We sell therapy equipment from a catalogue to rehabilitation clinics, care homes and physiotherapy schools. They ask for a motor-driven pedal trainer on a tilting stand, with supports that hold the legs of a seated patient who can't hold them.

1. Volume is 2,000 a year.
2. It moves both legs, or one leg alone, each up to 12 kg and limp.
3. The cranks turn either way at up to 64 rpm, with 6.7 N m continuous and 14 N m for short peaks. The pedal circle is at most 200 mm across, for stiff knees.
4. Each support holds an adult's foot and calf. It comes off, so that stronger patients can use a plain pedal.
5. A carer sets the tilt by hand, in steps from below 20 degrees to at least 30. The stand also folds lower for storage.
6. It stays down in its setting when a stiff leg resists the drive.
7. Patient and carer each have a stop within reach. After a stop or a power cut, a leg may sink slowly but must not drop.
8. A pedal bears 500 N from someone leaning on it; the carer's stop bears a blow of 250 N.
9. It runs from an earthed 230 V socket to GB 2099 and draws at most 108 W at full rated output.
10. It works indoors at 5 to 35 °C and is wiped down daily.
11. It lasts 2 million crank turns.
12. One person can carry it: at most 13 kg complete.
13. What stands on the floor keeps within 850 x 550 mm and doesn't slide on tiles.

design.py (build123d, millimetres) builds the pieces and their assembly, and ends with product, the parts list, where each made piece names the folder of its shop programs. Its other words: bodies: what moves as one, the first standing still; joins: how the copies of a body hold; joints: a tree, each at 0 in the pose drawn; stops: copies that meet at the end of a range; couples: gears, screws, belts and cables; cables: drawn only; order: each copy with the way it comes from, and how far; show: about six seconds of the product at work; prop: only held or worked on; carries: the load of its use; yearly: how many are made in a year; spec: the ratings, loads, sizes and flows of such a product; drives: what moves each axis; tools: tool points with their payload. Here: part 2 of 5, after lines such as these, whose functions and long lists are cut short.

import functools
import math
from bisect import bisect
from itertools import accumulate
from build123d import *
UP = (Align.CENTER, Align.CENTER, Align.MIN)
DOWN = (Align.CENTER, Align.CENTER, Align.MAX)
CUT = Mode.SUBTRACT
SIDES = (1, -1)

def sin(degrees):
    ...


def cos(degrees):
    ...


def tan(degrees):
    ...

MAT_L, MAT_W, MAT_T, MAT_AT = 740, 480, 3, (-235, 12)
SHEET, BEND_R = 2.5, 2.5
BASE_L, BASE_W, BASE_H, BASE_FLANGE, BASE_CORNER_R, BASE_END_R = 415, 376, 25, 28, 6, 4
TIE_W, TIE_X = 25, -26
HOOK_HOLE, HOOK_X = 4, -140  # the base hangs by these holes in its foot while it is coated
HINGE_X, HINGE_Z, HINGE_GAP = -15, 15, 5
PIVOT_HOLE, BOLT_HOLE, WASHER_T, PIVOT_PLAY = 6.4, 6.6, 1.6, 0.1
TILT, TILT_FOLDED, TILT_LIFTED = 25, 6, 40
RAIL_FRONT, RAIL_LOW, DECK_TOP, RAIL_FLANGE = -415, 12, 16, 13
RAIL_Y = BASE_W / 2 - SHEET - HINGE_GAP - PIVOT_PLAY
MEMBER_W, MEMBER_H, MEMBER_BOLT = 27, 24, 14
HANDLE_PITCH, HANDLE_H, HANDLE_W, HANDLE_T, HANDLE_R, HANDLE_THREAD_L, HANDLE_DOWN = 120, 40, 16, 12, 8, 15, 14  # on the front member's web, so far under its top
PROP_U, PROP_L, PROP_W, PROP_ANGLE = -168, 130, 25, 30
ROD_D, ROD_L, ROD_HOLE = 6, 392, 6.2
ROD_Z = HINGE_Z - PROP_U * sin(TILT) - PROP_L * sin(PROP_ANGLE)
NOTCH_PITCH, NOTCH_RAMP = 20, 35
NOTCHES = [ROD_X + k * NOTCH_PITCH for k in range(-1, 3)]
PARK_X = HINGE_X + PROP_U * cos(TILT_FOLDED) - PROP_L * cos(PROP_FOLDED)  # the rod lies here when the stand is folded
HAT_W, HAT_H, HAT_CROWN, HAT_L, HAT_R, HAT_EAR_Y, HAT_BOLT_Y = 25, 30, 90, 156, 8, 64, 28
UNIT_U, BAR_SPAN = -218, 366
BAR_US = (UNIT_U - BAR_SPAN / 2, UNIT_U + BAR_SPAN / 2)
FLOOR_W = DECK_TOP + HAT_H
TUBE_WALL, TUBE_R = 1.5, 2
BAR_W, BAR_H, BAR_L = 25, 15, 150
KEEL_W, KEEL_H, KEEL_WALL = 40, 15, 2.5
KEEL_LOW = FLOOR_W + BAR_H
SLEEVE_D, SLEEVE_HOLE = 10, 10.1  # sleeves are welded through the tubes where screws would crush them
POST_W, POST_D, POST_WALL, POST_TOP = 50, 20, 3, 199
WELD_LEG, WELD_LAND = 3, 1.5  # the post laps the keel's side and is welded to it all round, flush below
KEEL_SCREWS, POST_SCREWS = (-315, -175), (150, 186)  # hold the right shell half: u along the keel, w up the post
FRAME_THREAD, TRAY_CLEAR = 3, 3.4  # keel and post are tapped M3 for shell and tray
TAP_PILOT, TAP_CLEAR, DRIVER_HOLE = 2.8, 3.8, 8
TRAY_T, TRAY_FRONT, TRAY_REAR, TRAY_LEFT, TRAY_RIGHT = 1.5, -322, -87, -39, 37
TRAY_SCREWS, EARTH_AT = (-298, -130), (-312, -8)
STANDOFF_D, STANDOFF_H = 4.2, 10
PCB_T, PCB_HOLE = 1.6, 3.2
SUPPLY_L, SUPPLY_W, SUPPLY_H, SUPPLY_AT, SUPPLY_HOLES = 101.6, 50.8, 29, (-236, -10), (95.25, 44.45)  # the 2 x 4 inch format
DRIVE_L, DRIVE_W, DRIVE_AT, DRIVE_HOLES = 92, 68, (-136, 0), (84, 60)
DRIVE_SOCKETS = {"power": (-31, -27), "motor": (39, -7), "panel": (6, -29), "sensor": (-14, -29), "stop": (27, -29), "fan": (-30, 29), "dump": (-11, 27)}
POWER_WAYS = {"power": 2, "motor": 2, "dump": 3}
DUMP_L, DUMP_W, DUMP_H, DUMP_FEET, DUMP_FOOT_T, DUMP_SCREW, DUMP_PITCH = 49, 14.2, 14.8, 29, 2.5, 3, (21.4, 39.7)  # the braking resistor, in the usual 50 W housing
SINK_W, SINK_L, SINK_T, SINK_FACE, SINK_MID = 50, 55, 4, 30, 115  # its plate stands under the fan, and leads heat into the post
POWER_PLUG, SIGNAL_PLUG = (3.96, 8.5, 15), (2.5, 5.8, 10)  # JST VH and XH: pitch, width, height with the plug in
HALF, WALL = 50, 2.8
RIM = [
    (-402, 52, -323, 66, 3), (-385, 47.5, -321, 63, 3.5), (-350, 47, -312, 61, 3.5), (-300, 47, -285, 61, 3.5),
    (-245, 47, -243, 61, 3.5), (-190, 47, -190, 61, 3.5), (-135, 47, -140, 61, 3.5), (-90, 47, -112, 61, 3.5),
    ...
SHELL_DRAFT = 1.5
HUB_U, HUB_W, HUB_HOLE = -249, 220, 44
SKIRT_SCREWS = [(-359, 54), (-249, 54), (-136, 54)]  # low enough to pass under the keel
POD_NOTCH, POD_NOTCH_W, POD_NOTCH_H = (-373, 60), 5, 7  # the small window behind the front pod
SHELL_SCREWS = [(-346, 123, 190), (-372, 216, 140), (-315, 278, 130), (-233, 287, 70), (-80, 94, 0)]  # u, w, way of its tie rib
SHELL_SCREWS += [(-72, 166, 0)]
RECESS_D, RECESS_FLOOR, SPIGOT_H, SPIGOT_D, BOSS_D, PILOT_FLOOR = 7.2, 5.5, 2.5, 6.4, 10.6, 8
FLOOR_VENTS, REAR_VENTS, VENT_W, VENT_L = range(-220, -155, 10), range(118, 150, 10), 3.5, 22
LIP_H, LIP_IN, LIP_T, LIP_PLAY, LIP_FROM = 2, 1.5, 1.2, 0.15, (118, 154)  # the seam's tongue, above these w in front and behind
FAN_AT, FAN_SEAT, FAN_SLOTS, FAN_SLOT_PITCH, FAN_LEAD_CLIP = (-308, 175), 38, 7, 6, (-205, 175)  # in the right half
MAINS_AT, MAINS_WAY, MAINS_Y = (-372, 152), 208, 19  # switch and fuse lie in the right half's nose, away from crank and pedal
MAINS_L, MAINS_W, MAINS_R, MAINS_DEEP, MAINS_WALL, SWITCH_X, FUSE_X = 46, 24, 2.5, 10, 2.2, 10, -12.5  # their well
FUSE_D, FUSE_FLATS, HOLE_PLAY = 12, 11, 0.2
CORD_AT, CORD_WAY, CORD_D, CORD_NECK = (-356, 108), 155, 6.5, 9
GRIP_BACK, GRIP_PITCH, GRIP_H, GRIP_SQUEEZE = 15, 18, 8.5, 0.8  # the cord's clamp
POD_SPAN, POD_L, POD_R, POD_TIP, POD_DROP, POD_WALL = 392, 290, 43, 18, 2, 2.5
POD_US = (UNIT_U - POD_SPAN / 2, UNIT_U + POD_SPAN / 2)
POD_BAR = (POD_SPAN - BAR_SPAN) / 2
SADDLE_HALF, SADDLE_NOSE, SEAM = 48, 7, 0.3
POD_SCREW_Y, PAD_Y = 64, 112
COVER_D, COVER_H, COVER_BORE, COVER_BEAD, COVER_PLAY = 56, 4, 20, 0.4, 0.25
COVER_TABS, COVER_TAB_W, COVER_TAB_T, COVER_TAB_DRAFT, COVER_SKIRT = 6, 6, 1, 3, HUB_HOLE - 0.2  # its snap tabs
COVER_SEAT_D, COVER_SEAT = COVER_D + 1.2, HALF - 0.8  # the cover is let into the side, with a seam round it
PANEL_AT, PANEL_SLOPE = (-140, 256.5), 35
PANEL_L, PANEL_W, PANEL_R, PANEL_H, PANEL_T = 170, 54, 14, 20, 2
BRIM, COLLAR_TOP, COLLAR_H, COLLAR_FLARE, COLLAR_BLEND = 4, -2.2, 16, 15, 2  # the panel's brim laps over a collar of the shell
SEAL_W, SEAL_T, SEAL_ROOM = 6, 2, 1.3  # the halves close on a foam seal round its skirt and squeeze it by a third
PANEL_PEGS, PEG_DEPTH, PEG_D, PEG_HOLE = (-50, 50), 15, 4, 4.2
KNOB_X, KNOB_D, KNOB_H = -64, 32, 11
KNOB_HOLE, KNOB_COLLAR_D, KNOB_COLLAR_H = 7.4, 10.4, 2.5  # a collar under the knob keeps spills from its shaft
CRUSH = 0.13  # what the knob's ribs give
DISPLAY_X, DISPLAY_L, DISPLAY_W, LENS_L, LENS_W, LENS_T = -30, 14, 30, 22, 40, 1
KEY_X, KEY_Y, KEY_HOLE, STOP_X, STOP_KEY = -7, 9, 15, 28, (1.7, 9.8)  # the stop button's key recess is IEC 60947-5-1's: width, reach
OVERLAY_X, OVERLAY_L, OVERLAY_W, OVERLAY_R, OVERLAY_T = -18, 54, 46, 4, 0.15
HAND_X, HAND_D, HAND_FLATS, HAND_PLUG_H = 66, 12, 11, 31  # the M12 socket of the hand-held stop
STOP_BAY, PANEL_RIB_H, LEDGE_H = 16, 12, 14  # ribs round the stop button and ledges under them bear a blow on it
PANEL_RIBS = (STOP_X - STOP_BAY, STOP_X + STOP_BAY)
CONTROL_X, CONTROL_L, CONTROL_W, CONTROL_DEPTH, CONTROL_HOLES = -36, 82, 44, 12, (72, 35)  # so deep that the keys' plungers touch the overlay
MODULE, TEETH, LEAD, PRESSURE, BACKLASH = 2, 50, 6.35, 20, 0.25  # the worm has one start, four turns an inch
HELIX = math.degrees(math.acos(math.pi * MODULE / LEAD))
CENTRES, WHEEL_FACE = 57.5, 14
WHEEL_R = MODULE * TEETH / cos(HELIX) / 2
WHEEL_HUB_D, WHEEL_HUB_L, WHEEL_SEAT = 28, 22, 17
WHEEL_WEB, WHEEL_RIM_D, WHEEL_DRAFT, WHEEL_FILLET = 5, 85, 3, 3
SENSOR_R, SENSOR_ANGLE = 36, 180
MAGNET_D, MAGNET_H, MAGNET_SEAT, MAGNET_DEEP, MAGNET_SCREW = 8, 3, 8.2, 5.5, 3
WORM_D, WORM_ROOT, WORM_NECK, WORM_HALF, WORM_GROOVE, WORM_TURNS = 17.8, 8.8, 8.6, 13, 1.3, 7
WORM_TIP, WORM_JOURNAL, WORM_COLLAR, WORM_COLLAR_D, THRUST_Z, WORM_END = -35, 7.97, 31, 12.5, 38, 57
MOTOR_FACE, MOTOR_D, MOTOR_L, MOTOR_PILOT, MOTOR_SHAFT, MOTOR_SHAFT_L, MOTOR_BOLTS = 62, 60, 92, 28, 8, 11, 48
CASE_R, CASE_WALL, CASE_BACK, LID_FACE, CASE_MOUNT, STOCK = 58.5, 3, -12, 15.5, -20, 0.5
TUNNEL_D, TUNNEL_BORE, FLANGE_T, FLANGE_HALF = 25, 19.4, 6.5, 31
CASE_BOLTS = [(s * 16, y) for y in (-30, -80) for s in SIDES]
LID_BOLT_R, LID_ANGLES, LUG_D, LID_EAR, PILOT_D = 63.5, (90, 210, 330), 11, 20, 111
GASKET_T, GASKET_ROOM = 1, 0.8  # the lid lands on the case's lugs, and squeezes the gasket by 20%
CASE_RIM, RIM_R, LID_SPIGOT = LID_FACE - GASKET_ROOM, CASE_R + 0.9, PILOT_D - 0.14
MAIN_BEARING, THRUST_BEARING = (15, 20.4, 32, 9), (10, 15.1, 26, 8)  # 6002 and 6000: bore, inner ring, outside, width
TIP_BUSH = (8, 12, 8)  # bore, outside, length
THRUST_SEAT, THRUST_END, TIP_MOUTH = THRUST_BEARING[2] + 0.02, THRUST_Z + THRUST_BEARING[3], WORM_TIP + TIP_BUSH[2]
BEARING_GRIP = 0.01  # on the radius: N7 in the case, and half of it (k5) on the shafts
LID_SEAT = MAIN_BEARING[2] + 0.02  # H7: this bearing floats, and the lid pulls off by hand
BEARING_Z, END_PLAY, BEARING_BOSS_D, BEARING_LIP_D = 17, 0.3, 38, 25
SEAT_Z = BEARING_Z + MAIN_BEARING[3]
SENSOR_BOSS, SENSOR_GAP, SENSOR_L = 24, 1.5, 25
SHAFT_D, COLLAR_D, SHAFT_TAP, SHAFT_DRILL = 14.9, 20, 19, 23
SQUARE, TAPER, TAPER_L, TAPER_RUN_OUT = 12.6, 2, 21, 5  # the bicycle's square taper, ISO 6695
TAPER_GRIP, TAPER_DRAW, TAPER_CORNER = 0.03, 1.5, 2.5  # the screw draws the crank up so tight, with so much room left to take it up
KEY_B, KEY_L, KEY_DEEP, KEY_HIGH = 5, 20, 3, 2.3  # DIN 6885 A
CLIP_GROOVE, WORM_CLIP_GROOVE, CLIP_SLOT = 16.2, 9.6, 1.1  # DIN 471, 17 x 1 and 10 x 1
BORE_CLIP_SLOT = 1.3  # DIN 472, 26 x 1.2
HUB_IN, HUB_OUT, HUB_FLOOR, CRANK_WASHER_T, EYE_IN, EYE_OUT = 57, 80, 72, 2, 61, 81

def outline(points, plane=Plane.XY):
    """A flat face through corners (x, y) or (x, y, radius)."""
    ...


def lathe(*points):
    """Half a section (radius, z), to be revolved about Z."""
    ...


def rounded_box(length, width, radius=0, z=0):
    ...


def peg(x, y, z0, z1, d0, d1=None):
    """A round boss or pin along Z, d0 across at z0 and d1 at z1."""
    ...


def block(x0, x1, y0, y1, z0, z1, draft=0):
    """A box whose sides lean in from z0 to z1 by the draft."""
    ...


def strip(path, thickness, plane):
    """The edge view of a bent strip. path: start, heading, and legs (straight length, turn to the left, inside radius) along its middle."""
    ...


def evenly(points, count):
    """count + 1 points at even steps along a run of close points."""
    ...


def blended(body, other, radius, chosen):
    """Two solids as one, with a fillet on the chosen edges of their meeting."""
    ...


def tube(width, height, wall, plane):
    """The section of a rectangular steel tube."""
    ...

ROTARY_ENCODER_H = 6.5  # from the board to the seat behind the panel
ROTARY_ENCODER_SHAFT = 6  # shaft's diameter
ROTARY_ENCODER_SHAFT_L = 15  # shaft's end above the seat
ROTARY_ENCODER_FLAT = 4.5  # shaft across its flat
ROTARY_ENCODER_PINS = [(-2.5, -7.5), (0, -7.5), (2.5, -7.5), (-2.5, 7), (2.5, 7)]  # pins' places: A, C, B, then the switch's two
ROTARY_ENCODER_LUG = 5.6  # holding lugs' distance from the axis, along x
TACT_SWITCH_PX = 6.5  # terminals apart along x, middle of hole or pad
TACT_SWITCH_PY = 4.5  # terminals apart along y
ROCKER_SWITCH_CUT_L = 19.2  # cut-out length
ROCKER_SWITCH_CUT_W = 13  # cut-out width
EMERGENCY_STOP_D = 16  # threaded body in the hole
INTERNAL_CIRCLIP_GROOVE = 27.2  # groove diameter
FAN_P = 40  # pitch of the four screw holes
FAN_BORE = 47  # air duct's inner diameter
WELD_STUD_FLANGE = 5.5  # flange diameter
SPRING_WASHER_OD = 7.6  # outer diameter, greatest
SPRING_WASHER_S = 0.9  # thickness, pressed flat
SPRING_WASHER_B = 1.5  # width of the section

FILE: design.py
def make_spring_washer_washer():
    with BuildPart() as washer:
        Cylinder(SPRING_WASHER_OD / 2, SPRING_WASHER_S, align=(Align.CENTER, Align.CENTER, Align.MIN))
        Cylinder(SPRING_WASHER_OD / 2 - SPRING_WASHER_B, 3 * SPRING_WASHER_S, mode=Mode.SUBTRACT)
        with Locations(Location((SPRING_WASHER_OD / 2, 0, SPRING_WASHER_S / 2), (30, 0, 0))):  # the slanting split
            Box(SPRING_WASHER_OD / 2, 0.12 * SPRING_WASHER_B + 0.1, 4 * SPRING_WASHER_S, mode=Mode.SUBTRACT)
    return washer.part


# ---------------------------------------------------------------- stand
ZONE = SHEET + BEND_R
CORNER = SHEET + BASE_CORNER_R
MITRE, RELIEF = 0.4, 1.5
BASE_PATH = ((SHEET / 2 - BASE_L, 0), -90, [(BASE_W / 2 - CORNER, 90, BASE_CORNER_R), (BASE_L - CORNER, 0, 0)])
HAT_PATH = ((-HAT_L / 2, SHEET / 2), 0, [
    ((HAT_L - HAT_CROWN) / 2 - BEND_R, 90, BEND_R), (HAT_H - 2 * ZONE, -90, BEND_R), (HAT_CROWN - 2 * ZONE, -90, BEND_R),
    (HAT_H - 2 * ZONE, 90, BEND_R), ((HAT_L - HAT_CROWN) / 2 - BEND_R, 0, 0)])


def notch(x, ramp):
    """A seat for the rod in the base's wall, in x and z: upright in front, with a ramp behind."""
    r, low = ROD_D / 2, ROD_Z - ROD_D / 2
    knee = x + (r + 1.2 if ramp == 90 else r * tan(ramp / 2) + 0.5)
    return [(x - r, BASE_H), (x - r, low, 2), (knee, low, 2), (knee + (BASE_H - low) * tan(90 - ramp), BASE_H)]


SEATS = [notch(PARK_X - 0.2, 90), *(notch(x, NOTCH_RAMP) for x in NOTCHES)]


def make_mat():
    with BuildPart() as mat:
        extrude(rounded_box(MAT_L, MAT_W, 3), MAT_T)
    return mat.part


def make_left_base():
    """Half of the base: an angle, mitred in its foot and bent round the front corner."""
    wall_y = BASE_W / 2
    foot = ((SHEET / 2, ZONE + 1), -90, [(1, 90, BEND_R), (BASE_FLANGE - ZONE, 0, 0)])
    corner = lambda along, across: (along - BASE_L, across - wall_y)
    side_plan = [(0, -wall_y), (0, BASE_FLANGE - wall_y), corner(BASE_FLANGE + MITRE, BASE_FLANGE), corner(CORNER, CORNER - MITRE), corner(CORNER, 0)]
    front_plan = [corner(0, CORNER), corner(CORNER - MITRE, CORNER), corner(BASE_FLANGE, BASE_FLANGE + MITRE), corner(BASE_FLANGE, wall_y), corner(0, wall_y)]
    with BuildPart() as base:
        extrude(strip(BASE_PATH, SHEET, Plane.XY.offset(ZONE)), BASE_H - ZONE, dir=(0, 0, 1))
        add(Solid.extrude(strip(foot, SHEET, Plane((0, -wall_y, 0), (0, 1, 0), (1, 0, 0))), (-BASE_L, 0, 0)) & Solid.extrude(outline(side_plan), (0, 0, BASE_H)))
        add(Solid.extrude(strip(foot, SHEET, Plane((-BASE_L, 0, 0), (1, 0, 0), (0, -1, 0))), (0, -wall_y, 0)) & Solid.extrude(outline(front_plan), (0, 0, BASE_H)))
        with Locations((*corner(CORNER / 2, CORNER / 2), ZONE)):
            Box(CORNER, CORNER, RELIEF, align=UP, mode=CUT)
        for seat in SEATS:
            extrude(outline(seat, Plane.XZ), BASE_W, both=True, mode=CUT)
        with BuildSketch(Plane.XZ):
            with Locations((HINGE_X, HINGE_Z)):
                Circle(PIVOT_HOLE / 2)
        extrude(amount=BASE_W, mode=CUT)
        with Locations((HOOK_X, BASE_FLANGE / 2 - wall_y, SHEET)):
            Hole(HOOK_HOLE / 2)
        fillet(base.edges().filter_by(Axis.Y).group_by(Axis.X)[-1].group_by(Axis.Z)[-1], BASE_END_R)
    return base.part


def make_right_base():
    with BuildPart() as base:
        add(make_left_base().mirror(Plane.XZ))
    return base.part


def make_base_tie():
    with BuildPart() as tie:
        Box(TIE_W, BASE_W - 2 * BASE_FLANGE, SHEET, align=UP)
    return tie.part


RAIL_HEEL = (SHEET - HINGE_Z + RAIL_LOW * sin(TILT_LIFTED)) / cos(TILT_LIFTED)  # this corner meets the base when the deck is lifted
RAIL_WEB = [(RAIL_FRONT, DECK_TOP), (RAIL_FRONT, -RAIL_LOW, 2), (2, -RAIL_LOW, 6), (RAIL_LOW, RAIL_HEEL), (RAIL_LOW, DECK_TOP)]


def make_left_rail():
    """The web's outer face lies on y = 0, the hinge at the origin."""
    section = ((SHEET / 2, -RAIL_LOW), 90, [(RAIL_LOW + DECK_TOP - ZONE, -90, BEND_R), (RAIL_FLANGE - ZONE, 0, 0)])
    with BuildPart() as rail:
        extrude(strip(section, SHEET, Plane.YZ.offset(RAIL_FRONT)), RAIL_LOW - RAIL_FRONT, dir=(1, 0, 0))
        extrude(outline(RAIL_WEB, Plane.XZ), 2 * RAIL_FLANGE, both=True, mode=Mode.INTERSECT)
        with BuildSketch(Plane.XZ):
            with Locations((0, 0), (PROP_U, 0)):
                Circle(PIVOT_HOLE / 2)
        extrude(amount=SHEET + 1, both=True, mode=CUT)
    return rail.part


def make_right_rail():
    with BuildPart() as rail:
        add(make_left_rail().mirror(Plane.XZ))
    return rail.part


MEMBER_TOP_L, MEMBER_WEB_L = 2 * (RAIL_Y - RAIL_FLANGE), 2 * (RAIL_Y - SHEET)


def make_cross_member():
    """Its top lies on z = 0 between the rails' flanges; its web runs on to their webs."""
    section = ((SHEET / 2 - MEMBER_BOLT, -MEMBER_H), 90, [(MEMBER_H - ZONE, -90, BEND_R), (MEMBER_W - ZONE, 0, 0)])
    with BuildPart() as member:
        extrude(strip(section, SHEET, Plane.XZ), MEMBER_TOP_L / 2, both=True)
        with Locations((SHEET / 2 - MEMBER_BOLT, 0, -ZONE - 1)):
            Box(SHEET, MEMBER_WEB_L, MEMBER_H - ZONE - 1, align=DOWN)
        with GridLocations(0, 2 * HAT_EAR_Y, 1, 2):
            Hole(BOLT_HOLE / 2)
        with BuildSketch(Plane.YZ):  # for the handle; the rear member is the same piece
            with Locations(*[(s * HANDLE_PITCH / 2, -HANDLE_DOWN) for s in SIDES]):
                Circle(BOLT_HOLE / 2)
        extrude(amount=MEMBER_BOLT + 1, both=True, mode=CUT)
    return member.part


def make_prop():
    with BuildPart() as prop:
        with BuildSketch():
            with Locations((PROP_L / 2, 0)):
                SlotCenterToCenter(PROP_L, PROP_W)
            Circle(PIVOT_HOLE / 2, mode=CUT)
            with Locations((PROP_L, 0)):
                Circle(ROD_HOLE / 2, mode=CUT)
        extrude(amount=SHEET)
    return prop.part


def make_cross_rod():
    with BuildPart() as rod:
        Cylinder(ROD_D / 2, ROD_L)
    return rod.part


def make_hat_bracket():
    with BuildPart() as hat:
        extrude(strip(HAT_PATH, SHEET, Plane.YZ), HAT_W / 2, both=True)
        extrude(rounded_box(HAT_W, HAT_L, HAT_R), HAT_H, mode=Mode.INTERSECT)
        with Locations(*[(0, s * y, HAT_H) for y in (HAT_EAR_Y, HAT_BOLT_Y) for s in SIDES]):
            Hole(BOLT_HOLE / 2)
    return hat.part


# ---------------------------------------------------------------- frame of the unit, drawn in u, y and w
def make_keel():
    with BuildPart() as keel:
        extrude(tube(KEEL_W, KEEL_H, KEEL_WALL, Plane.YZ), (BAR_SPAN + BAR_W) / 2, both=True)
        with Locations(*[(u - UNIT_U, 0, KEEL_H / 2) for u in TRAY_SCREWS]):
            Hole(FRAME_THREAD / 2, KEEL_H / 2)
        with Locations(*[Location((u - UNIT_U, KEEL_W / 2, 0), (-90, 0, 0)) for u in KEEL_SCREWS]):
            Hole(FRAME_THREAD / 2, KEEL_H / 2)
    return keel.part


def make_foot_bar():
    with BuildPart() as bar:
        extrude(tube(BAR_W, BAR_H, TUBE_WALL, Plane.XZ), BAR_L / 2, both=True)
        for y, d, half in ((HAT_BOLT_Y, SLEEVE_HOLE, Align.CENTER), (POD_SCREW_Y, TAP_CLEAR, Align.MIN), (POD_SCREW_Y, DRIVER_HOLE, Align.MAX)):
            with GridLocations(0, 2 * y, 1, 2):
                Cylinder(d / 2, 2 * BAR_H, align=(Align.CENTER, Align.CENTER, half), mode=CUT)
    return bar.part


def make_post():
    """Its foot lies on z = 0."""
    with BuildPart() as post:
        extrude(tube(POST_W, POST_D, POST_WALL, Plane.XY), POST_TOP - KEEL_LOW, dir=(0, 0, 1))
        with BuildSketch(Plane.XZ):
            with Locations(*[(x, HUB_W + y - KEEL_LOW) for x, y in CASE_BOLTS]):
                Circle(SLEEVE_HOLE / 2)
        extrude(amount=POST_D, both=True, mode=CUT)
        with Locations(*[Location((0, POST_D / 2, w - KEEL_LOW), (-90, 0, 0)) for w in POST_SCREWS]):
            Hole(FRAME_THREAD / 2, POST_D / 2)
    return post.part


DUMP_SCREWS = [(s * DUMP_PITCH[0] / 2, s * DUMP_PITCH[1] / 2) for s in SIDES]


def make_resistor_plate():
    """Flat bar, welded to the post's front; the braking resistor lies on z = 0."""
    with BuildPart() as plate:
        Box(SINK_W, SINK_L, SINK_T, align=DOWN)
        with Locations(*DUMP_SCREWS):
            Hole(DUMP_SCREW / 2)
    return plate.part


def grid(centre, pitch):
    return [(centre[0] + a * pitch[0] / 2, centre[1] + b * pitch[1] / 2) for a in SIDES for b in SIDES]


STANDOFFS = grid(SUPPLY_AT, SUPPLY_HOLES) + grid(DRIVE_AT, DRIVE_HOLES)
TRAY_STEP = (HUB_U + POST_W / 2 + 8, KEEL_W / 2 - 0.5)  # clears the post
TRAY_NOTCH = (HUB_U - POST_W / 2 - WELD_LEG - WELD_LAND, KEEL_W / 2 - WELD_LEG - WELD_LAND)  # clears the post's weld on the keel's top
TRAY_OUTLINE = [(TRAY_FRONT, TRAY_LEFT, 3), (TRAY_REAR, TRAY_LEFT, 3), (TRAY_REAR, TRAY_RIGHT, 3), (TRAY_STEP[0], TRAY_RIGHT, 3),
                (TRAY_STEP[0], TRAY_NOTCH[1], 2), (*TRAY_NOTCH, 2), (TRAY_NOTCH[0], TRAY_STEP[1], 1), (TRAY_FRONT, TRAY_STEP[1], 3)]
TRAY_HOLES = [(*at, STANDOFF_D) for at in STANDOFFS] + [(u, 0, TRAY_CLEAR) for u in TRAY_SCREWS] + [(*EARTH_AT, WELD_STUD_FLANGE + 0.5)]


def make_tray():
    with BuildPart() as tray:
        extrude(outline(TRAY_OUTLINE), TRAY_T, dir=(0, 0, 1))
        for x, y, d in TRAY_HOLES:
            with Locations((x, y, TRAY_T)):
                Hole(d / 2)
    return tray.part


def circuit_board(length, width, holes, more=()):
    with BuildPart() as board:
        extrude(rounded_box(length, width, 2), PCB_T, dir=(0, 0, 1))
        for x, y, d in [*((*at, PCB_HOLE) for at in grid((0, 0), holes)), *more]:
            with Locations((x, y, PCB_T)):
                Hole(d / 2)
    return board.part


def make_drive_board():
    pins = [(x + (k - (ways - 1) / 2) * POWER_PLUG[0], y, 1.7) for name, ways in POWER_WAYS.items() for x, y in [DRIVE_SOCKETS[name]] for k in range(ways)]
    return circuit_board(DRIVE_L, DRIVE_W, DRIVE_HOLES, pins)


def make_control_board():
    knob, key = KNOB_X - CONTROL_X, KEY_X - CONTROL_X
    pins = [(knob + x, y, 1) for x, y in ROTARY_ENCODER_PINS] + [(knob + s * ROTARY_ENCODER_LUG, 0, 2.6) for s in SIDES]
    pins += [(x, y, 1.1) for s in SIDES for x, y in grid((key, s * KEY_Y), (TACT_SWITCH_PX, TACT_SWITCH_PY))]
    return circuit_board(CONTROL_L, CONTROL_W, CONTROL_HOLES, pins)


# ---------------------------------------------------------------- shell, pods and panel; the shell is drawn in u, w and z = -y
PANEL_IN_SHELL = Plane((*PANEL_AT, 0), (cos(PANEL_SLOPE), -sin(PANEL_SLOPE), 0), (sin(PANEL_SLOPE), cos(PANEL_SLOPE), 0)).location
CORD_IN_SHELL = Plane((*CORD_AT, 0), (-sin(CORD_WAY), cos(CORD_WAY), 0), (cos(CORD_WAY), sin(CORD_WAY), 0)).location
ALONG_WELL = Pos(*MAINS_AT, 0) * Rot(0, 0, MAINS_WAY) * Pos(-MAINS_DEEP, 0, 0)


def meridian(u, w, flat_u, flat_w, fullness):
    """Points over the shoulder, from the seam to the flat side."""
    lean = tan(SHELL_DRAFT) / math.dist((u, w), (flat_u, flat_w))
    points = []
    for k in range(201):
        z = HALF * sin(k * 0.45) ** (2 / fullness)
        f = lean * z + (1 - lean * HALF) * (1 - (cos(k * 0.45) if k < 200 else 0) ** (2 / fullness))
        points.append(Vector(u + (flat_u - u) * f, w + (flat_w - w) * f, z))
    return evenly(points, 12)


def pillow_rings(wall):
    """Closed curves round the lobed body, from the seam to the flat side, wall inside its outer face."""
    net = [meridian(*row) for row in RIM]
    steps = [0, *accumulate(math.dist(a[:2], b[:2]) ** 0.5 for a, b in zip(RIM, RIM[1:] + RIM[:1]))]
    rings = []
    for k in range(len(net[0])):
        ring = []
        for i, line in enumerate(net):
            along = (net[(i + 1) % len(net)][k] - line[k]).normalized() + (line[k] - net[i - 1][k]).normalized()
            out = along.cross(line[k + 1] - line[max(k - 1, 0)]).normalized() if k + 1 < len(line) else Vector(0, 0, 1)
            point = line[k] - out * wall
            ring.append(Vector(point.X, point.Y, point.Z if k else -0.2 * wall))
        rings.append(Wire([Edge.make_spline(ring, periodic=True, parameters=steps)]))
    return rings


def pillow(wall):
    """The lobed body on one side of the seam; with a wall, the room inside it."""
    return Solid.make_loft(pillow_rings(wall))


def seam_band(outer, inner, z0, z1, more=0):
    """A band along the upper seam, between two depths under the outer face."""
    edges = [Pos(0, 0, z0 + 0.2 * wall) * pillow_rings(wall)[0] for wall in (outer, inner)]
    front, rear = (w - more for w in LIP_FROM)
    above = outline([(POD_US[0], front), (HUB_U, front), (HUB_U, rear), (POD_US[1], rear), (POD_US[1], 2 * HUB_W), (POD_US[0], 2 * HUB_W)], Plane.XY.offset(z0 - 1))
    return (Solid.extrude(Face(edges[0], edges[1:]), (0, 0, z1 - z0)) & Solid.extrude(above, (0, 0, z1 - z0 + 2))).solid()


def flatted(x, y, z0, z1, d, flats):
    """A round body or hole with two flats, which keep it from turning."""
    return (peg(x, y, z0, z1, d) & block(x - flats / 2, x + flats / 2, y - d, y + d, z0, z1)).solid()


def spindle_body(wall):
    """The pod's outer form, turned about Y; with a wall, the room inside it."""
    reach = POD_L / 2 - POD_TIP
    arc = (reach**2 + POD_R**2 - POD_TIP**2) / (2 * (POD_R - POD_TIP))
    slope, tip = math.degrees(math.asin(reach / (arc - POD_TIP))), POD_TIP - wall
    nose = lambda a, s: (0, s * (reach + tip * sin(a)), tip * cos(a))
    arcs = [Edge.make_three_point_arc(nose(slope, s), nose((slope + 90) / 2, s), nose(90, s)) for s in SIDES]
    back = Edge.make_three_point_arc(nose(slope, 1), (0, 0, POD_R - wall), nose(slope, -1))
    half = Face(Wire([arcs[0], back, arcs[1], Edge.make_line(nose(90, -1), nose(90, 1))]))
    return Pos(0, 0, -POD_DROP) * Solid.revolve(half.rotate(Axis.Y, -120), 240, Axis.Y)


def saddles(wall):
    """The shell's two noses, which lie flush in the pods."""
    nose = Rot(-90, 0, 0) * spindle_body(wall) & block(wall - SADDLE_NOSE, 2 * POD_R, wall, 2 * POD_R, -0.3 * wall, SADDLE_HALF - wall, 0.7)
    nose = Pos(POD_US[0], FLOOR_W, 0) * nose.solid()
    return [nose, nose.mirror(Plane.YZ.offset(UNIT_U))]


def round_panel(more, z):
    """An outline so far outside the panel's skirt; its ends have draft from the seam."""
    end, side, lean = PANEL_L / 2 + more, PANEL_W / 2 + more, PANEL_W / 4 * tan(0.5)
    half = [(end - lean, -side, PANEL_R + more), (end + lean, 0), (end - lean, side, PANEL_R + more)]
    return outline(half + [(-p[0], -p[1], *p[2:]) for p in half], Plane.XY.offset(z))


def panel_collar():
    """It stands on the rear slope, and leads spills round the panel's window."""
    ends = round_panel(BRIM, COLLAR_TOP), round_panel(BRIM + COLLAR_H * tan(COLLAR_FLARE), COLLAR_TOP - COLLAR_H)
    collar = Solid.make_loft([end.outer_wire() for end in ends], ruled=True)
    return PANEL_IN_SHELL * (collar & Rot(90, 0, 0) * block(-PANEL_L, PANEL_L, -2 * COLLAR_H, COLLAR_TOP - 0.01, 0, HALF, 0.5)).solid()


@functools.cache
def shell_bodies():
    """The outer form of one half, and the room inside it."""
    at_foot = lambda edge: edge.center().Z > 1 and (PANEL_IN_SHELL.inverse() * edge).center().Z < COLLAR_TOP - 1
    outer = blended(pillow(0), panel_collar(), COLLAR_BLEND, at_foot)
    return outer.fuse(*saddles(0)).solid(), pillow(WALL).fuse(*saddles(WALL)).solid()


def well_floor(z):
    """The middle of the mains well's floor, and the places of switch and fuse on it: x runs up the nose, z points out."""
    floor = ALONG_WELL * Plane((0, 0, z), (0, -1, 0), (1, 0, 0)).location
    return floor, floor * Pos(SWITCH_X, 0, 0), floor * Pos(FUSE_X, 0, 0) * Rot(0, 0, 90)


def mains_well(reach=2 * MAINS_DEEP):
    """The well, with the cut-outs for switch and fuse in its floor; a slide forms it."""
    floor, switch, fuse = well_floor(MAINS_Y)
    flare, cut = reach * tan(2), ((ROCKER_SWITCH_CUT_L + HOLE_PLAY) / 2, ROCKER_SWITCH_CUT_W / 2)
    ends = rounded_box(MAINS_L, MAINS_W, MAINS_R), rounded_box(MAINS_L + 2 * flare, MAINS_W + 2 * flare, MAINS_R + flare, reach)
    well = floor * Solid.make_loft([end.outer_wire() for end in ends], ruled=True)
    return well.fuse(switch * block(-cut[0], cut[0], -cut[1], cut[1], -PANEL_T - 0.5, 1), fuse * flatted(0, 0, -PANEL_T - 0.5, 1, FUSE_D + HOLE_PLAY, FUSE_FLATS + HOLE_PLAY))


FRAME_SCREWS = [(u, KEEL_LOW + KEEL_H / 2, KEEL_W / 2) for u in KEEL_SCREWS] + [(HUB_U, w, KEEL_W / 2 + POST_D) for w in POST_SCREWS]  # u, w, the frame's face
FAN_SCREWS = grid(FAN_AT, (FAN_P, FAN_P))
ALONG_CORD = Pos(*CORD_AT, 0) * Rot(0, 0, CORD_WAY)
GRIP_IN_SHELL = ALONG_CORD * Pos(-GRIP_BACK, 0, 0)


def right_fittings(rise):
    """The fan's duct and grille, the mains well's walls, and the cord's saddle: what stands inside, blind holes, and what is sunk in"""
    duct, well, saddle = FAN_BORE / 2, MAINS_L / 2 + MAINS_WALL, CORD_D / 2
    inside = [Pos(*FAN_AT, 0) * Solid.revolve(lathe((duct, FAN_SEAT), (duct + 1.4, FAN_SEAT), (duct + 1.6, HALF), (duct - 0.2, HALF)), 360, Axis.Z)]
    inside += [peg(*at, FAN_SEAT, HALF, 7.4, 7.7) for at in FAN_SCREWS]
    inside += [peg(FAN_LEAD_CLIP[0], FAN_LEAD_CLIP[1] + s * 2.9, FAN_SEAT, HALF, 2.8, 3.2) for s in SIDES]
    pockets = [peg(*at, FAN_SEAT - 1, HALF - 2, TAP_PILOT + 0.1, TAP_PILOT - 0.15) for at in FAN_SCREWS]
    sunk = []
    for k in range(FAN_SLOTS):
        off = (k - (FAN_SLOTS - 1) / 2) * FAN_SLOT_PITCH
        half = math.sqrt((duct - 0.8) ** 2 - (abs(off) + VENT_W / 2) ** 2)
        sunk.append(Pos(*FAN_AT, 0) * block(-half, half, off - VENT_W / 2, off + VENT_W / 2, HALF + 1, HALF - WALL - 1, 1))

    back = PANEL_T + (HALF - MAINS_Y) * tan(0.5)
    inside.append(ALONG_WELL * block(-back, 2 * MAINS_DEEP, -well, well, HALF, MAINS_Y - MAINS_W / 2 - MAINS_WALL, 0.5))

    inside.append(GRIP_IN_SHELL * block(-1.4, 1.4, -GRIP_PITCH / 2, GRIP_PITCH / 2, HALF, saddle, 0.5))
    for s in SIDES:
        inside.append(GRIP_IN_SHELL * peg(0, s * GRIP_PITCH / 2, saddle, HALF, BOSS_D, BOSS_D + rise))
        pockets.append(GRIP_IN_SHELL * peg(0, s * GRIP_PITCH / 2, saddle - 1, saddle + PILOT_FLOOR, TAP_PILOT + 0.1, TAP_PILOT - 0.15))
        sunk.append(GRIP_IN_SHELL * peg(0, s * GRIP_PITCH / 2, saddle + PILOT_FLOOR, HALF + 1, RECESS_D, RECESS_D + rise))
    return inside, pockets, sunk


@functools.cache
def shell_features(left):
    """What stands in the room, what is notched into the rim, and what is sunk in from outside."""
    screws = [row[:2] for row in SHELL_SCREWS] + SKIRT_SCREWS
    rise = 2 * HALF * tan(0.5)
    inside = [Pos(u, w, 0) * Rot(0, 0, way) * block(0, 50, -1, 1, HALF, 4, 0.5) for u, w, way in SHELL_SCREWS]
    inside.append(peg(HUB_U, HUB_W, COVER_SEAT - WALL, HALF, COVER_SEAT_D + WALL, COVER_SEAT_D + 3 * WALL))
    sunk = [peg(HUB_U, HUB_W, COVER_SEAT - WALL - 1, HALF, HUB_HOLE).fuse(peg(HUB_U, HUB_W, COVER_SEAT, HALF + 1, COVER_SEAT_D, COVER_SEAT_D + 0.2))]
    sunk.append(Pos(*POD_NOTCH, 0) * block(-POD_NOTCH_W / 2, POD_NOTCH_W / 2, -POD_NOTCH_H / 2, POD_NOTCH_H / 2, HALF, HALF - 5 * WALL, 1))
    inside += [peg(u, w, 0, HALF, BOSS_D, BOSS_D + rise) for u, w in screws]

    def recess(u, w, seat):
        floor = seat + RECESS_FLOOR - SPIGOT_H
        return Pos(u, w, 0) * Solid.revolve(lathe((0, seat), (TAP_CLEAR / 2, seat), (TAP_CLEAR / 2, floor), (RECESS_D / 2, floor), ((RECESS_D + rise) / 2, HALF + 1), (0, HALF + 1)), 360, Axis.Z)

    if left:
        pockets = [peg(u, w, -1, SPIGOT_H, SPIGOT_D + 0.3) for u, w in screws] + [seam_band(LIP_IN - LIP_PLAY, WALL + 1, -1, LIP_H + 2 * LIP_PLAY, 0.5)]
        sunk += [recess(u, w, SPIGOT_H) for u, w in screws]
    else:  # its bosses are cored from outside
        inside += [peg(u, w, seat, HALF, BOSS_D, BOSS_D + rise) for u, w, seat in FRAME_SCREWS]
        pockets = [peg(u, w, -SPIGOT_H - 1, PILOT_FLOOR, TAP_PILOT + 0.1, TAP_PILOT - 0.15) for u, w in screws]
        sunk += [peg(u, w, PILOT_FLOOR, HALF + 1, RECESS_D, RECESS_D + rise) for u, w in screws] + [recess(*at) for at in FRAME_SCREWS]
        for features, more in zip((inside, pockets, sunk), right_fittings(rise)):
            features += more
    pegs = [PANEL_IN_SHELL * Pos(x, 0, -PEG_DEPTH) * Rot(90, 0, 0) * peg(0, 0, PANEL_W / 2 - PANEL_T - 0.5, HALF, PEG_D - 0.1, PEG_D + 0.3) for x in PANEL_PEGS]
    inside += [Pos(*PANEL_AT, 0) * Rot(0, 0, -PANEL_SLOPE) * block(x - 1.2, x + 1.2, -PANEL_H - LEDGE_H, 0.19 - PANEL_H, HALF, PANEL_W / 2 - 4, 0.5) for x in (KNOB_X, *PANEL_RIBS)]  # the panel stands on these
    window = PANEL_IN_SHELL * Solid.extrude(round_panel(SEAL_ROOM, -PEG_DEPTH + PEG_D / 2 + 0.5), (0, 0, 2 * PANEL_H))
    notches = [window, ALONG_CORD * block(-8, 8, -CORD_NECK / 2, CORD_NECK / 2, -1, CORD_NECK / 2, 1)]
    notches += [block(u - BAR_W / 2 - 0.8, u + BAR_W / 2 + 0.8, FLOOR_W - 5, KEEL_LOW + 0.8, -1, HALF, 0.5) for u in BAR_US]
    notches += [block(u - VENT_W / 2, u + VENT_W / 2, FLOOR_W - 2, FLOOR_W + 8, -1, VENT_L, 1) for u in FLOOR_VENTS]
    notches += [block(-64, -45, w - VENT_W / 2, w + VENT_W / 2, -1, VENT_L, 1) for w in REAR_VENTS]
    return inside + pegs, pockets, notches, sunk


def spigots():
    """The right half's spigots and tongue stand past the seam; they locate the left half and keep drips out."""
    return [peg(u, w, -SPIGOT_H, 0, SPIGOT_D) for u, w, *_ in SHELL_SCREWS + SKIRT_SCREWS] + [seam_band(LIP_IN, LIP_IN + LIP_T, -LIP_H, 0)]


def shell_half(left):
    outer, room = shell_bodies()
    inside, pockets, notches, sunk = shell_features(left)
    with BuildPart() as half:
        add(outer)
        add(room.cut(*inside), mode=CUT)
        if not left:
            add(spigots())
            add(mains_well(), mode=CUT)
        add(notches + pockets + sunk, mode=CUT)
    return half.part


def make_left_shell():
    return shell_half(True)


def make_right_shell():
    with BuildPart() as half:
        add(shell_half(False).mirror(Plane.XY))
    return half.part


@functools.cache
def pod_features():
    """What stands in a pod's room, the recess for the shell's nose, and its blind holes and slots."""
    high, gap = POD_R + 5, SADDLE_HALF + SEAM
    recess = block(-SADDLE_NOSE - SEAM - 0.5, 2 * POD_R, -gap - 0.5, gap + 0.5, high, -1, 0.5)
    inside = [block(-SADDLE_NOSE - SEAM - POD_WALL - 0.5, 2 * POD_R, -gap - POD_WALL - 0.5, gap + POD_WALL + 0.5, high, -1, 0.5)]
    inside += [peg(POD_BAR, s * POD_SCREW_Y, BAR_H, high, 7, 7.6) for s in SIDES]
    inside += [peg(0, s * PAD_Y, 0, high, 6, 6.8) for s in SIDES]
    inside += [block(-POD_R, POD_R, s * PAD_Y - 1.1, s * PAD_Y + 1.1, high, 0, 0.5) for s in SIDES]
    inside += [block(-1.1, 1.1, s * PAD_Y - 30, s * PAD_Y + 30, high, 0, 0.5) for s in SIDES]
    holes = [peg(POD_BAR, s * POD_SCREW_Y, BAR_H - 1, BAR_H + 12, TAP_PILOT + 0.1, TAP_PILOT - 0.15) for s in SIDES] + [peg(0, s * PAD_Y, -1, 10, 2.4, 2.2) for s in SIDES]
    holes += [block(POD_BAR - BAR_W / 2 - 0.5, POD_BAR + BAR_W / 2 + 0.5, s * (gap + 1) - 4, s * (gap + 1) + 4, -1, BAR_H, 1) for s in SIDES]
    return inside, recess, holes


def make_pod():
    """Its rim lies on z = 0; the shell comes in from +x."""
    inside, recess, holes = pod_features()
    with BuildPart() as pod:
        add(spindle_body(0))
        split(bisect_by=Plane.XY, keep=Keep.TOP)
        add(spindle_body(POD_WALL).cut(*inside), mode=CUT)
        add([recess, *holes], mode=CUT)
    return pod.part

def make_hub_cover():
    """Its rim lies on z = 0; the beads of its tabs snap behind the shell's wall."""
    rim, bore, skirt = COVER_D / 2, COVER_BORE / 2, COVER_SKIRT / 2
    bead, inner, tip = HUB_HOLE / 2 + COVER_BEAD, skirt - COVER_TAB_T, -WALL - 3
    hook = lathe((inner, 0), (skirt, 0), (skirt, -WALL - COVER_PLAY), (bead, -WALL - COVER_PLAY), (bead, -WALL - 0.6), (skirt - 0.2, tip), (inner + 0.1, tip))
    tab = Solid.revolve(hook, 360, Axis.Z) & block(-rim, -bore, -COVER_TAB_W / 2, COVER_TAB_W / 2, 0, tip, COVER_TAB_DRAFT)
    with BuildPart() as cover:
        revolve(lathe(
            (bore, COVER_H), (rim - 10, COVER_H, 30), (rim, 1.4, 1), (rim, 0), (inner, 0), (inner - 0.1, COVER_H - 2.8, 0.6), (rim - 11, COVER_H - 2), (bore, COVER_H - 2)), Axis.Z)
        with PolarLocations(0, COVER_TABS):
            add(tab)
    return cover.part


PANEL_POSTS = grid((CONTROL_X, 0), CONTROL_HOLES)
PANEL_HOLES = [(STOP_X, 0, EMERGENCY_STOP_D + HOLE_PLAY), *((KEY_X, s * KEY_Y, KEY_HOLE) for s in SIDES)]


def panel_skirt(more, low, draft=0.5):
    """The form under the panel's face, so far outside its skirt; it narrows downward by the draft."""
    levels = (more, -PANEL_T), (more + (low + PANEL_T) * tan(draft), low)
    return Solid.make_loft([rounded_box(PANEL_L + 2 * e, PANEL_W + 2 * e, PANEL_R + e, z).outer_wire() for e, z in levels], ruled=True)


def panel_room():
    return panel_skirt(-PANEL_T, -PANEL_H - 1, -0.5)


def make_control_panel():
    with BuildPart() as panel:
        extrude(rounded_box(PANEL_L + 2 * BRIM, PANEL_W + 2 * BRIM, PANEL_R + BRIM), PANEL_T, dir=(0, 0, -1))
        fillet(panel.faces().sort_by(Axis.Z)[-1].edges(), 1.2)
        add(panel_skirt(0, -PANEL_H))
        add(panel_room(), mode=CUT)
        add(peg(KNOB_X, 0, 0, KNOB_COLLAR_H, KNOB_COLLAR_D, KNOB_COLLAR_D - 0.2))
        add(peg(KNOB_X, 0, -PANEL_T, KNOB_COLLAR_H, KNOB_HOLE + 0.1, KNOB_HOLE), mode=CUT)
        add([peg(x, y, -CONTROL_DEPTH, -PANEL_T, 5.6, 6) for x, y in PANEL_POSTS])
        add([block(x - 0.7, x + 0.7, 1 - PANEL_W / 2, PANEL_W / 2 - 1, -1.8, -PANEL_T - PANEL_RIB_H, 0.5) for x in PANEL_RIBS])
        add([block(*PANEL_RIBS, s * STOP_BAY - 0.7, s * STOP_BAY + 0.7, -1.8, 2 - PANEL_T - PANEL_RIB_H, 0.5) for s in SIDES])
        add([peg(x, y, -CONTROL_DEPTH, -PANEL_T - 0.2, 2.4, 2.2) for x, y in PANEL_POSTS], mode=CUT)
        for x, y, d in PANEL_HOLES:
            with Locations((x, y, 0)):
                Hole(d / 2, PANEL_T + 0.2)
        with Locations((DISPLAY_X, 0, 0)):
            Box(LENS_L + 0.4, LENS_W + 0.4, LENS_T, align=DOWN, mode=CUT)
            Box(DISPLAY_L + 1, DISPLAY_W + 1, PANEL_T + 1, align=DOWN, mode=CUT)
        add(block(STOP_X, STOP_X + STOP_KEY[1], -STOP_KEY[0] / 2, STOP_KEY[0] / 2, -PANEL_T - 0.2, 0), mode=CUT)
        add(flatted(HAND_X, 0, -PANEL_T - 0.2, 0, HAND_D + HOLE_PLAY, HAND_FLATS + HOLE_PLAY), mode=CUT)
        with BuildSketch(Plane.XZ):
            with Locations(*[(x, -PEG_DEPTH) for x in PANEL_PEGS]):
                Circle(PEG_HOLE / 2)
        extrude(amount=PANEL_W, both=True, mode=CUT)
    return panel.part


def make_panel_seal():
    """Foam tape, stuck round the skirt under the brim; drawn before the shell squeezes it."""
    with BuildPart() as seal:
        add(panel_skirt(SEAL_T, -PANEL_T - SEAL_W))
        add(panel_skirt(0, -PANEL_T - SEAL_W), mode=CUT)
    return seal.part


def make_lens():
    with BuildPart() as lens:
        extrude(rounded_box(LENS_L, LENS_W, 1), LENS_T, dir=(0, 0, 1))
    return lens.part


def make_overlay():
    """A self-adhesive film that seals display and keys; the finger presses each key through it."""
    with BuildPart() as overlay:
        extrude(rounded_box(OVERLAY_L, OVERLAY_W, OVERLAY_R), OVERLAY_T, dir=(0, 0, 1))
    return overlay.part


SHAFT_TOP = ROTARY_ENCODER_H + ROTARY_ENCODER_SHAFT_L - CONTROL_DEPTH


def make_knob():
    """A low dome, pushed on the encoder's 6 mm D shaft; z = 0 is the panel's face."""
    rim = KNOB_D / 2
    with BuildPart() as knob:
        revolve(lathe(
            (0, KNOB_H), (rim - 1, KNOB_H, 8), (rim, 1), (rim - 1.8, 1), (rim - 2.6, KNOB_H - 1.5, 6.4), (4.6, KNOB_H - 1.5), (4.5, 3), (0, 3)), Axis.Z)
        with BuildSketch(Plane.XY.offset(3)):
            Circle(ROTARY_ENCODER_SHAFT / 2 + 0.04)
            with PolarLocations(ROTARY_ENCODER_SHAFT / 2 - CRUSH + 0.5, 3, 195, 225):
                Circle(0.5, mode=CUT)  # crush ribs press the shaft on its flat
            with Locations((0, ROTARY_ENCODER_FLAT - ROTARY_ENCODER_SHAFT / 2)):
                Rectangle(8, 4, align=(Align.CENTER, Align.MIN), mode=CUT)
        extrude(amount=SHAFT_TOP - 3, mode=CUT)
    return knob.part


# ---------------------------------------------------------------- worm drive, cranks and pedals
WORM_AXIS = Pos(0, -CENTRES, 0) * Rot(0, 90, 0)  # z along the worm, toward the motor
LID_BOLTS = [(LID_BOLT_R * cos(a), LID_BOLT_R * sin(a)) for a in LID_ANGLES]
SENSOR_AT = (SENSOR_R * cos(SENSOR_ANGLE), SENSOR_R * sin(SENSOR_ANGLE))
BOSS_END = SEAT_Z + 2.6


def rib(angle, foot, top):
    """A rib from a bearing boss out to the rim of case or lid."""
    ends = []
    for r, z in ((BEARING_BOSS_D / 2 - 1, top), (CASE_R - 5, foot + math.copysign(1, top))):
        crest = 1.5 - abs(z - foot) * tan(3)
        ends.append(outline([(-1.5, foot), (1.5, foot), (crest, z), (-crest, z)], Plane.YZ.offset(r)).outer_wire())
    return Rot(0, 0, angle) * Solid.make_loft(ends, ruled=True)


def case_room(grow=0):
    """The wheel's room and the cored bearing seat."""
    inner, seat, floor = CASE_R - CASE_WALL - STOCK + grow, MAIN_BEARING[2] / 2 - 0.3 + grow, CASE_BACK + CASE_WALL - grow
    return Solid.revolve(lathe(
        (0, LID_FACE + 1), (inner, LID_FACE + 1), (inner - 0.9, floor, 1.5), (seat, floor, 1), (seat - 0.6, STOCK - SEAT_Z - grow, 0.8),
        (BEARING_LIP_D / 2, STOCK - SEAT_Z - grow), (BEARING_LIP_D / 2 - 0.2, -BOSS_END), (0, -BOSS_END)), 360, Axis.Z)


def tunnel_core():
    """The worm's tunnel as it is cast."""
    bush, bore, seat, floor = TIP_BUSH[1] / 2, TUNNEL_BORE / 2, THRUST_SEAT / 2, WORM_TIP + STOCK
    return WORM_AXIS * Solid.revolve(lathe(
        (0, WORM_TIP - 2), (bush - 1.8, WORM_TIP - 2), (bush - 1.6, floor), (bush - 0.5, floor), (bush - 0.3, TIP_MOUTH), (bush + 0.7, TIP_MOUTH + 1), (bore, TIP_MOUTH + 1, 1),
        (bore + 1.2, THRUST_Z + STOCK), (seat - 0.5, THRUST_Z + STOCK), (seat - 0.25, THRUST_END + 3), (seat + 0.4, THRUST_END + 4.5), (MOTOR_PILOT / 2 - 0.3, MOTOR_FACE + 2), (0, MOTOR_FACE + 2)), 360, Axis.Z)


@functools.cache
def case_casting():
    boss, tunnel, top = BEARING_BOSS_D / 2, TUNNEL_D / 2, LID_FACE + STOCK
    nose, barrel = TIP_BUSH[1] / 2 + CASE_WALL, THRUST_BEARING[2] / 2 + CASE_WALL
    with BuildPart() as case:
        revolve(lathe((0, top), (CASE_R - 0.4, top), (CASE_R, 0), (CASE_R - 0.4, CASE_BACK, 3), (boss + 0.5, CASE_BACK, 2), (boss, -BOSS_END, 1.5), (0, -BOSS_END)), Axis.Z)
        add(WORM_AXIS * Solid.revolve(lathe(
            (0, WORM_TIP - 5.5), (nose - 0.4, WORM_TIP - 4.8, 2), (nose, TIP_MOUTH - 3), (tunnel, TIP_MOUTH - 2, 2), (tunnel + 1.4, THRUST_Z - 5), (barrel + 0.3, THRUST_Z - 2.5),
            (barrel + 0.8, MOTOR_FACE - 1), (0, MOTOR_FACE - 1)), 360, Axis.Z))
        for s in SIDES:  # the motor's flange
            ears = [outline([(MOTOR_FACE - FLANGE_T + e, -CENTRES - y), (MOTOR_FACE + 1.1 - e, -CENTRES - y), (MOTOR_FACE + 1.1 - e, y - CENTRES), (MOTOR_FACE - FLANGE_T + e, y - CENTRES)], Plane.XY.offset(s * z))
                    for z, y, e in ((0, 18, 0), (9, 17, 0.2), (FLANGE_HALF, 6, 0.7))]
            loft(ears, ruled=True)
        for (x, y), angle in zip(LID_BOLTS, LID_ANGLES):
            add(peg(x, y, 0, top, LUG_D + 0.9, LUG_D))
            add(Rot(0, 0, angle) * block(CASE_R - 2, LID_BOLT_R, -3.5, 3.5, 0, top, 1.5))
        for x, y in CASE_BOLTS:
            add(peg(x, y, CASE_MOUNT, CASE_BACK + 1 if y > -CENTRES else 0, 11, 12))
            if y < -CENTRES:
                add(block(x - 2.5, x + 2.5, y, -CENTRES, 0, CASE_MOUNT + 1, 2))
        add([rib(angle, CASE_BACK + 0.5, -SEAT_Z) for angle in (0, 45, 90, 135, 180)])
        add([case_room(), tunnel_core()], mode=CUT)
        add([peg(x, y, 0, top, 3.3, 3.9) for x, y in LID_BOLTS], mode=CUT)
        add([peg(x, y, CASE_MOUNT, CASE_BACK + CASE_WALL if y > -CENTRES else 0, 4.7, 4) for x, y in CASE_BOLTS], mode=CUT)
    return case.part


def make_gear_case():
    seat = MAIN_BEARING[2] / 2 - BEARING_GRIP
    with BuildPart() as case:
        add(case_casting())
        add(block(-LID_BOLT_R - 10, LID_BOLT_R + 10, -CASE_R - 1, LID_BOLT_R + 10, LID_FACE, LID_FACE + 1) - block(THRUST_Z - 6, 90, -90, -CENTRES + 18, 0, 40), mode=CUT)
        add(block(MOTOR_FACE, MOTOR_FACE + 5, -CENTRES - 19, -CENTRES + 19, -40, 40), mode=CUT)
        revolve(lathe((0, LID_FACE + 1), (RIM_R, LID_FACE + 1), (RIM_R, CASE_RIM), (PILOT_D / 2 + 0.4, CASE_RIM), (PILOT_D / 2, CASE_RIM - 0.4), (PILOT_D / 2, CASE_RIM - 4), (0, CASE_RIM - 4)), Axis.Z, mode=CUT)
        revolve(lathe((0, 0), (seat, 0), (seat, -SEAT_Z), (0, -SEAT_Z)), Axis.Z, mode=CUT)
        add([peg(x, y, -1, LID_FACE, 5) for x, y in LID_BOLTS] + [peg(x, y, CASE_MOUNT, 0, 6) for x, y in CASE_BOLTS], mode=CUT)
        along = [peg(0, 0, WORM_TIP, 0, TIP_BUSH[1] - 0.2), peg(0, 0, WORM_TIP + STOCK, 0, TIP_BUSH[1] - 2 * BEARING_GRIP)]
        along += [peg(0, 0, THRUST_Z, MOTOR_FACE, THRUST_SEAT), peg(0, 0, THRUST_END, THRUST_END + BORE_CLIP_SLOT, INTERNAL_CIRCLIP_GROOVE)]
        along += [peg(0, 0, MOTOR_FACE - 3, MOTOR_FACE, MOTOR_PILOT), *(peg(s * MOTOR_BOLTS / 2, 0, MOTOR_FACE - FLANGE_T - 1, MOTOR_FACE, 5) for s in SIDES)]
        add([WORM_AXIS * hole for hole in along], mode=CUT)
    return case.part


@functools.cache
def lid_casting():
    face, boss, seat, spigot = LID_FACE - STOCK, BEARING_BOSS_D / 2, MAIN_BEARING[2] / 2 - 0.3, PILOT_D / 2
    back, floor = LID_FACE + CASE_WALL, SEAT_Z + END_PLAY - STOCK
    with BuildPart() as lid:
        revolve(lathe(
            (BEARING_LIP_D / 2 - 0.2, BOSS_END), (boss, BOSS_END, 1.5), (boss + 0.4, back, 2), (CASE_R - 0.2, back, 1.5), (CASE_R, face), (spigot + STOCK, face),
            (spigot + 0.3, LID_FACE - 3.5), (spigot - 2.3, LID_FACE - 3.5, 0.8), (spigot - 2.6, LID_FACE, 1), (seat, LID_FACE, 1), (seat - 0.5, floor, 0.8), (BEARING_LIP_D / 2, floor)), Axis.Z)
        for (x, y), angle in zip(LID_BOLTS, LID_ANGLES):
            add(peg(x, y, face, LID_EAR, LUG_D + 0.9, LUG_D + 0.4))
            add(Rot(0, 0, angle) * block(spigot - 1, LID_BOLT_R, -5, 5, face, LID_EAR, 3))
        add(peg(*SENSOR_AT, back - 1, SENSOR_BOSS, 15, 14.4))
        add(block(-4.2, 4.2, -CASE_R, 3 - CASE_R, face, face + 2.8, 1))  # land for the gate
        add([rib(angle, back - 0.5, SEAT_Z) for angle in range(30, 360, 60)])
        add([peg(x, y, face, LID_EAR, 5.9, 5.5) for x, y in LID_BOLTS] + [peg(*SENSOR_AT, LID_FACE, SENSOR_BOSS, 6.6, 6)], mode=CUT)
    return lid.part


def make_gear_lid():
    seat, spigot = LID_SEAT / 2, LID_SPIGOT / 2
    with BuildPart() as lid:
        add(lid_casting())
        revolve(lathe((spigot - 0.4, LID_FACE - 3.5), (spigot, LID_FACE - 3.1), (spigot, LID_FACE), (80, LID_FACE), (80, LID_FACE - 3.5)), Axis.Z, mode=CUT)
        revolve(lathe((0, 0), (seat, 0), (seat, SEAT_Z + END_PLAY), (0, SEAT_Z + END_PLAY)), Axis.Z, mode=CUT)
        add(peg(*SENSOR_AT, LID_FACE - 1, SENSOR_BOSS, 8), mode=CUT)
    return lid.part


GASKET_BORE = PILOT_D + 0.2


def make_gasket():
    """Drawn as cut, before the lid squeezes it."""
    with BuildPart() as gasket:
        with BuildSketch():
            Circle(CASE_R)
            Circle(GASKET_BORE / 2, mode=CUT)
        extrude(amount=GASKET_T)
    return gasket.part


SHAFT_END = HUB_FLOOR - TAPER_DRAW
CLIP_Z = WHEEL_HUB_L / 2


def across_taper(z):
    """The shaft's square across its flats."""
    return SQUARE + 2 * (SHAFT_END - z) * tan(TAPER)


def make_crankshaft():
    seat, plain = (MAIN_BEARING[0] + BEARING_GRIP) / 2, SHAFT_D / 2
    tip, root = SHAFT_END + 1, SHAFT_END - TAPER_L
    end = [(seat, BEARING_Z), (seat, SEAT_Z), (plain, SEAT_Z + 1), (plain, SHAFT_END - 0.8), (plain - 0.8, SHAFT_END), (0, SHAFT_END)]
    middle = [(COLLAR_D / 2, -BEARING_Z), (COLLAR_D / 2, -CLIP_Z), (WHEEL_SEAT / 2 - 0.01, -CLIP_Z), (WHEEL_SEAT / 2 - 0.01, CLIP_Z), (CLIP_GROOVE / 2, CLIP_Z), (CLIP_GROOVE / 2, CLIP_Z + CLIP_SLOT),
              (WHEEL_SEAT / 2 - 0.01, CLIP_Z + CLIP_SLOT), (WHEEL_SEAT / 2 - 0.01, BEARING_Z - 0.4), (WHEEL_SEAT / 2 - 0.4, BEARING_Z)]
    with BuildPart() as shaft:
        revolve(lathe(*[(r, -z) for r, z in end[::-1]], *middle, *end), Axis.Z)
        for s in SIDES:
            flat = lathe((across_taper(tip) / 2, s * tip), (across_taper(root) / 2, s * root, TAPER_RUN_OUT), (COLLAR_D, s * root), (COLLAR_D, s * tip))
            for turn in range(0, 360, 90):
                extrude(flat.rotate(Axis.Z, turn), plain, both=True, mode=CUT)
            revolve(lathe(*[(r, s * (SHAFT_END - z)) for r, z in ((0, 0), (4, 0), (4, SHAFT_TAP), (3.4, SHAFT_TAP), (3.4, SHAFT_DRILL), (0, SHAFT_DRILL + 2))]), Axis.Z, mode=CUT)
        with BuildSketch(Plane.YZ.offset(WHEEL_SEAT / 2 - KEY_DEEP)):
            SlotOverall(KEY_L, KEY_B, rotation=90)
        extrude(amount=KEY_B, mode=CUT)
    return shaft.part


def teeth(z):
    """The wheel's involute outline at that height; a tooth stands on +x at mid face."""
    angle = math.atan(tan(PRESSURE) / cos(HELIX))
    base, involute = WHEEL_R * math.cos(angle), lambda a: math.tan(a) - a
    half = lambda r: (math.pi * WHEEL_R / TEETH - BACKLASH) / 2 / WHEEL_R + involute(angle) - involute(math.acos(base / r))
    radii, twist, edges = (WHEEL_R - 1.25 * MODULE, WHEEL_R, WHEEL_R + MODULE - 0.02), z * tan(HELIX) / WHEEL_R, []
    at = lambda k, r, s: (r * math.cos(a := twist + 2 * math.pi * k / TEETH + s * half(r)), r * math.sin(a), z)
    for k in range(TEETH):
        edges += [Edge.make_three_point_arc(*(at(k, r, -1) for r in radii)), Edge.make_line(at(k, radii[2], -1), at(k, radii[2], 1))]
        edges += [Edge.make_three_point_arc(*(at(k, r, 1) for r in radii[::-1])), Edge.make_line(at(k, radii[0], 1), at(k + 1, radii[0], -1))]
    return Wire(edges)


def wheel_section(stock=0):
    """Radius and z over one side of the wheel, from the hub's end across the web to the rim's face; stock lies on both."""
    hub, rim, web = WHEEL_HUB_D / 2, WHEEL_RIM_D / 2, WHEEL_WEB / 2
    end, face, lean = WHEEL_HUB_L / 2 + stock, WHEEL_FACE / 2 + stock, tan(WHEEL_DRAFT)
    return [(hub - stock * lean, end), (hub + (WHEEL_HUB_L / 2 - web) * lean, web, WHEEL_FILLET), (rim, web, WHEEL_FILLET), (rim + (face - web) * lean, face)]


def both_sides(half):
    return half + [(r, -z, *corner) for r, z, *corner in half[::-1] if z]


def make_worm_wheel():
    """Cast in bronze with its hub. Its teeth are helical, and the worm beds its own throat into them"""
    bore, end, face = WHEEL_SEAT / 2, WHEEL_HUB_L / 2, WHEEL_FACE / 2
    with BuildPart() as wheel:
        revolve(lathe(*both_sides([(bore, end - 0.4), (bore + 0.4, end), *wheel_section(), (WHEEL_R + MODULE, face)])), Axis.Z)
        add(peg(0, 0, -face, face, 2 * (WHEEL_R + 2 * MODULE)) - Solid.make_loft([teeth(s * (face + 0.5)) for s in (-1, 0, 1)]), mode=CUT)
        Box(bore + KEY_HIGH, KEY_B + 0.02, WHEEL_HUB_L, align=(Align.MIN, Align.CENTER, Align.CENTER), mode=CUT)
        with Locations((SENSOR_R, 0, face)):
            CounterBoreHole(MAGNET_SCREW / 2, MAGNET_SEAT / 2, MAGNET_DEEP)
    return wheel.part


def worm_profile(stock=0):
    """Radius and z from the tip to the motor's end; stock lies on the two ground seats."""
    r, neck, collar = WORM_D / 2, WORM_NECK / 2, WORM_COLLAR_D / 2
    tip, seat, end, start = WORM_JOURNAL / 2, (THRUST_BEARING[0] + BEARING_GRIP) / 2, THRUST_BEARING[0] / 2 - 0.02, WORM_TIP + 0.5
    return [(tip - 0.5, start), (tip + stock, start + 0.5 + stock), (tip + stock, TIP_MOUTH + 1.5), (neck, TIP_MOUTH + 1.5), (neck, neck - r - WORM_HALF), (r, -WORM_HALF),
            (r, WORM_HALF), (neck, WORM_HALF + r - neck), (neck, WORM_COLLAR + neck - collar), (collar, WORM_COLLAR), (collar, THRUST_Z), (seat + stock, THRUST_Z),
            (seat + stock, THRUST_END), (end, THRUST_END + CLIP_SLOT), (end, WORM_END - 0.5), (end - 0.5, WORM_END)]
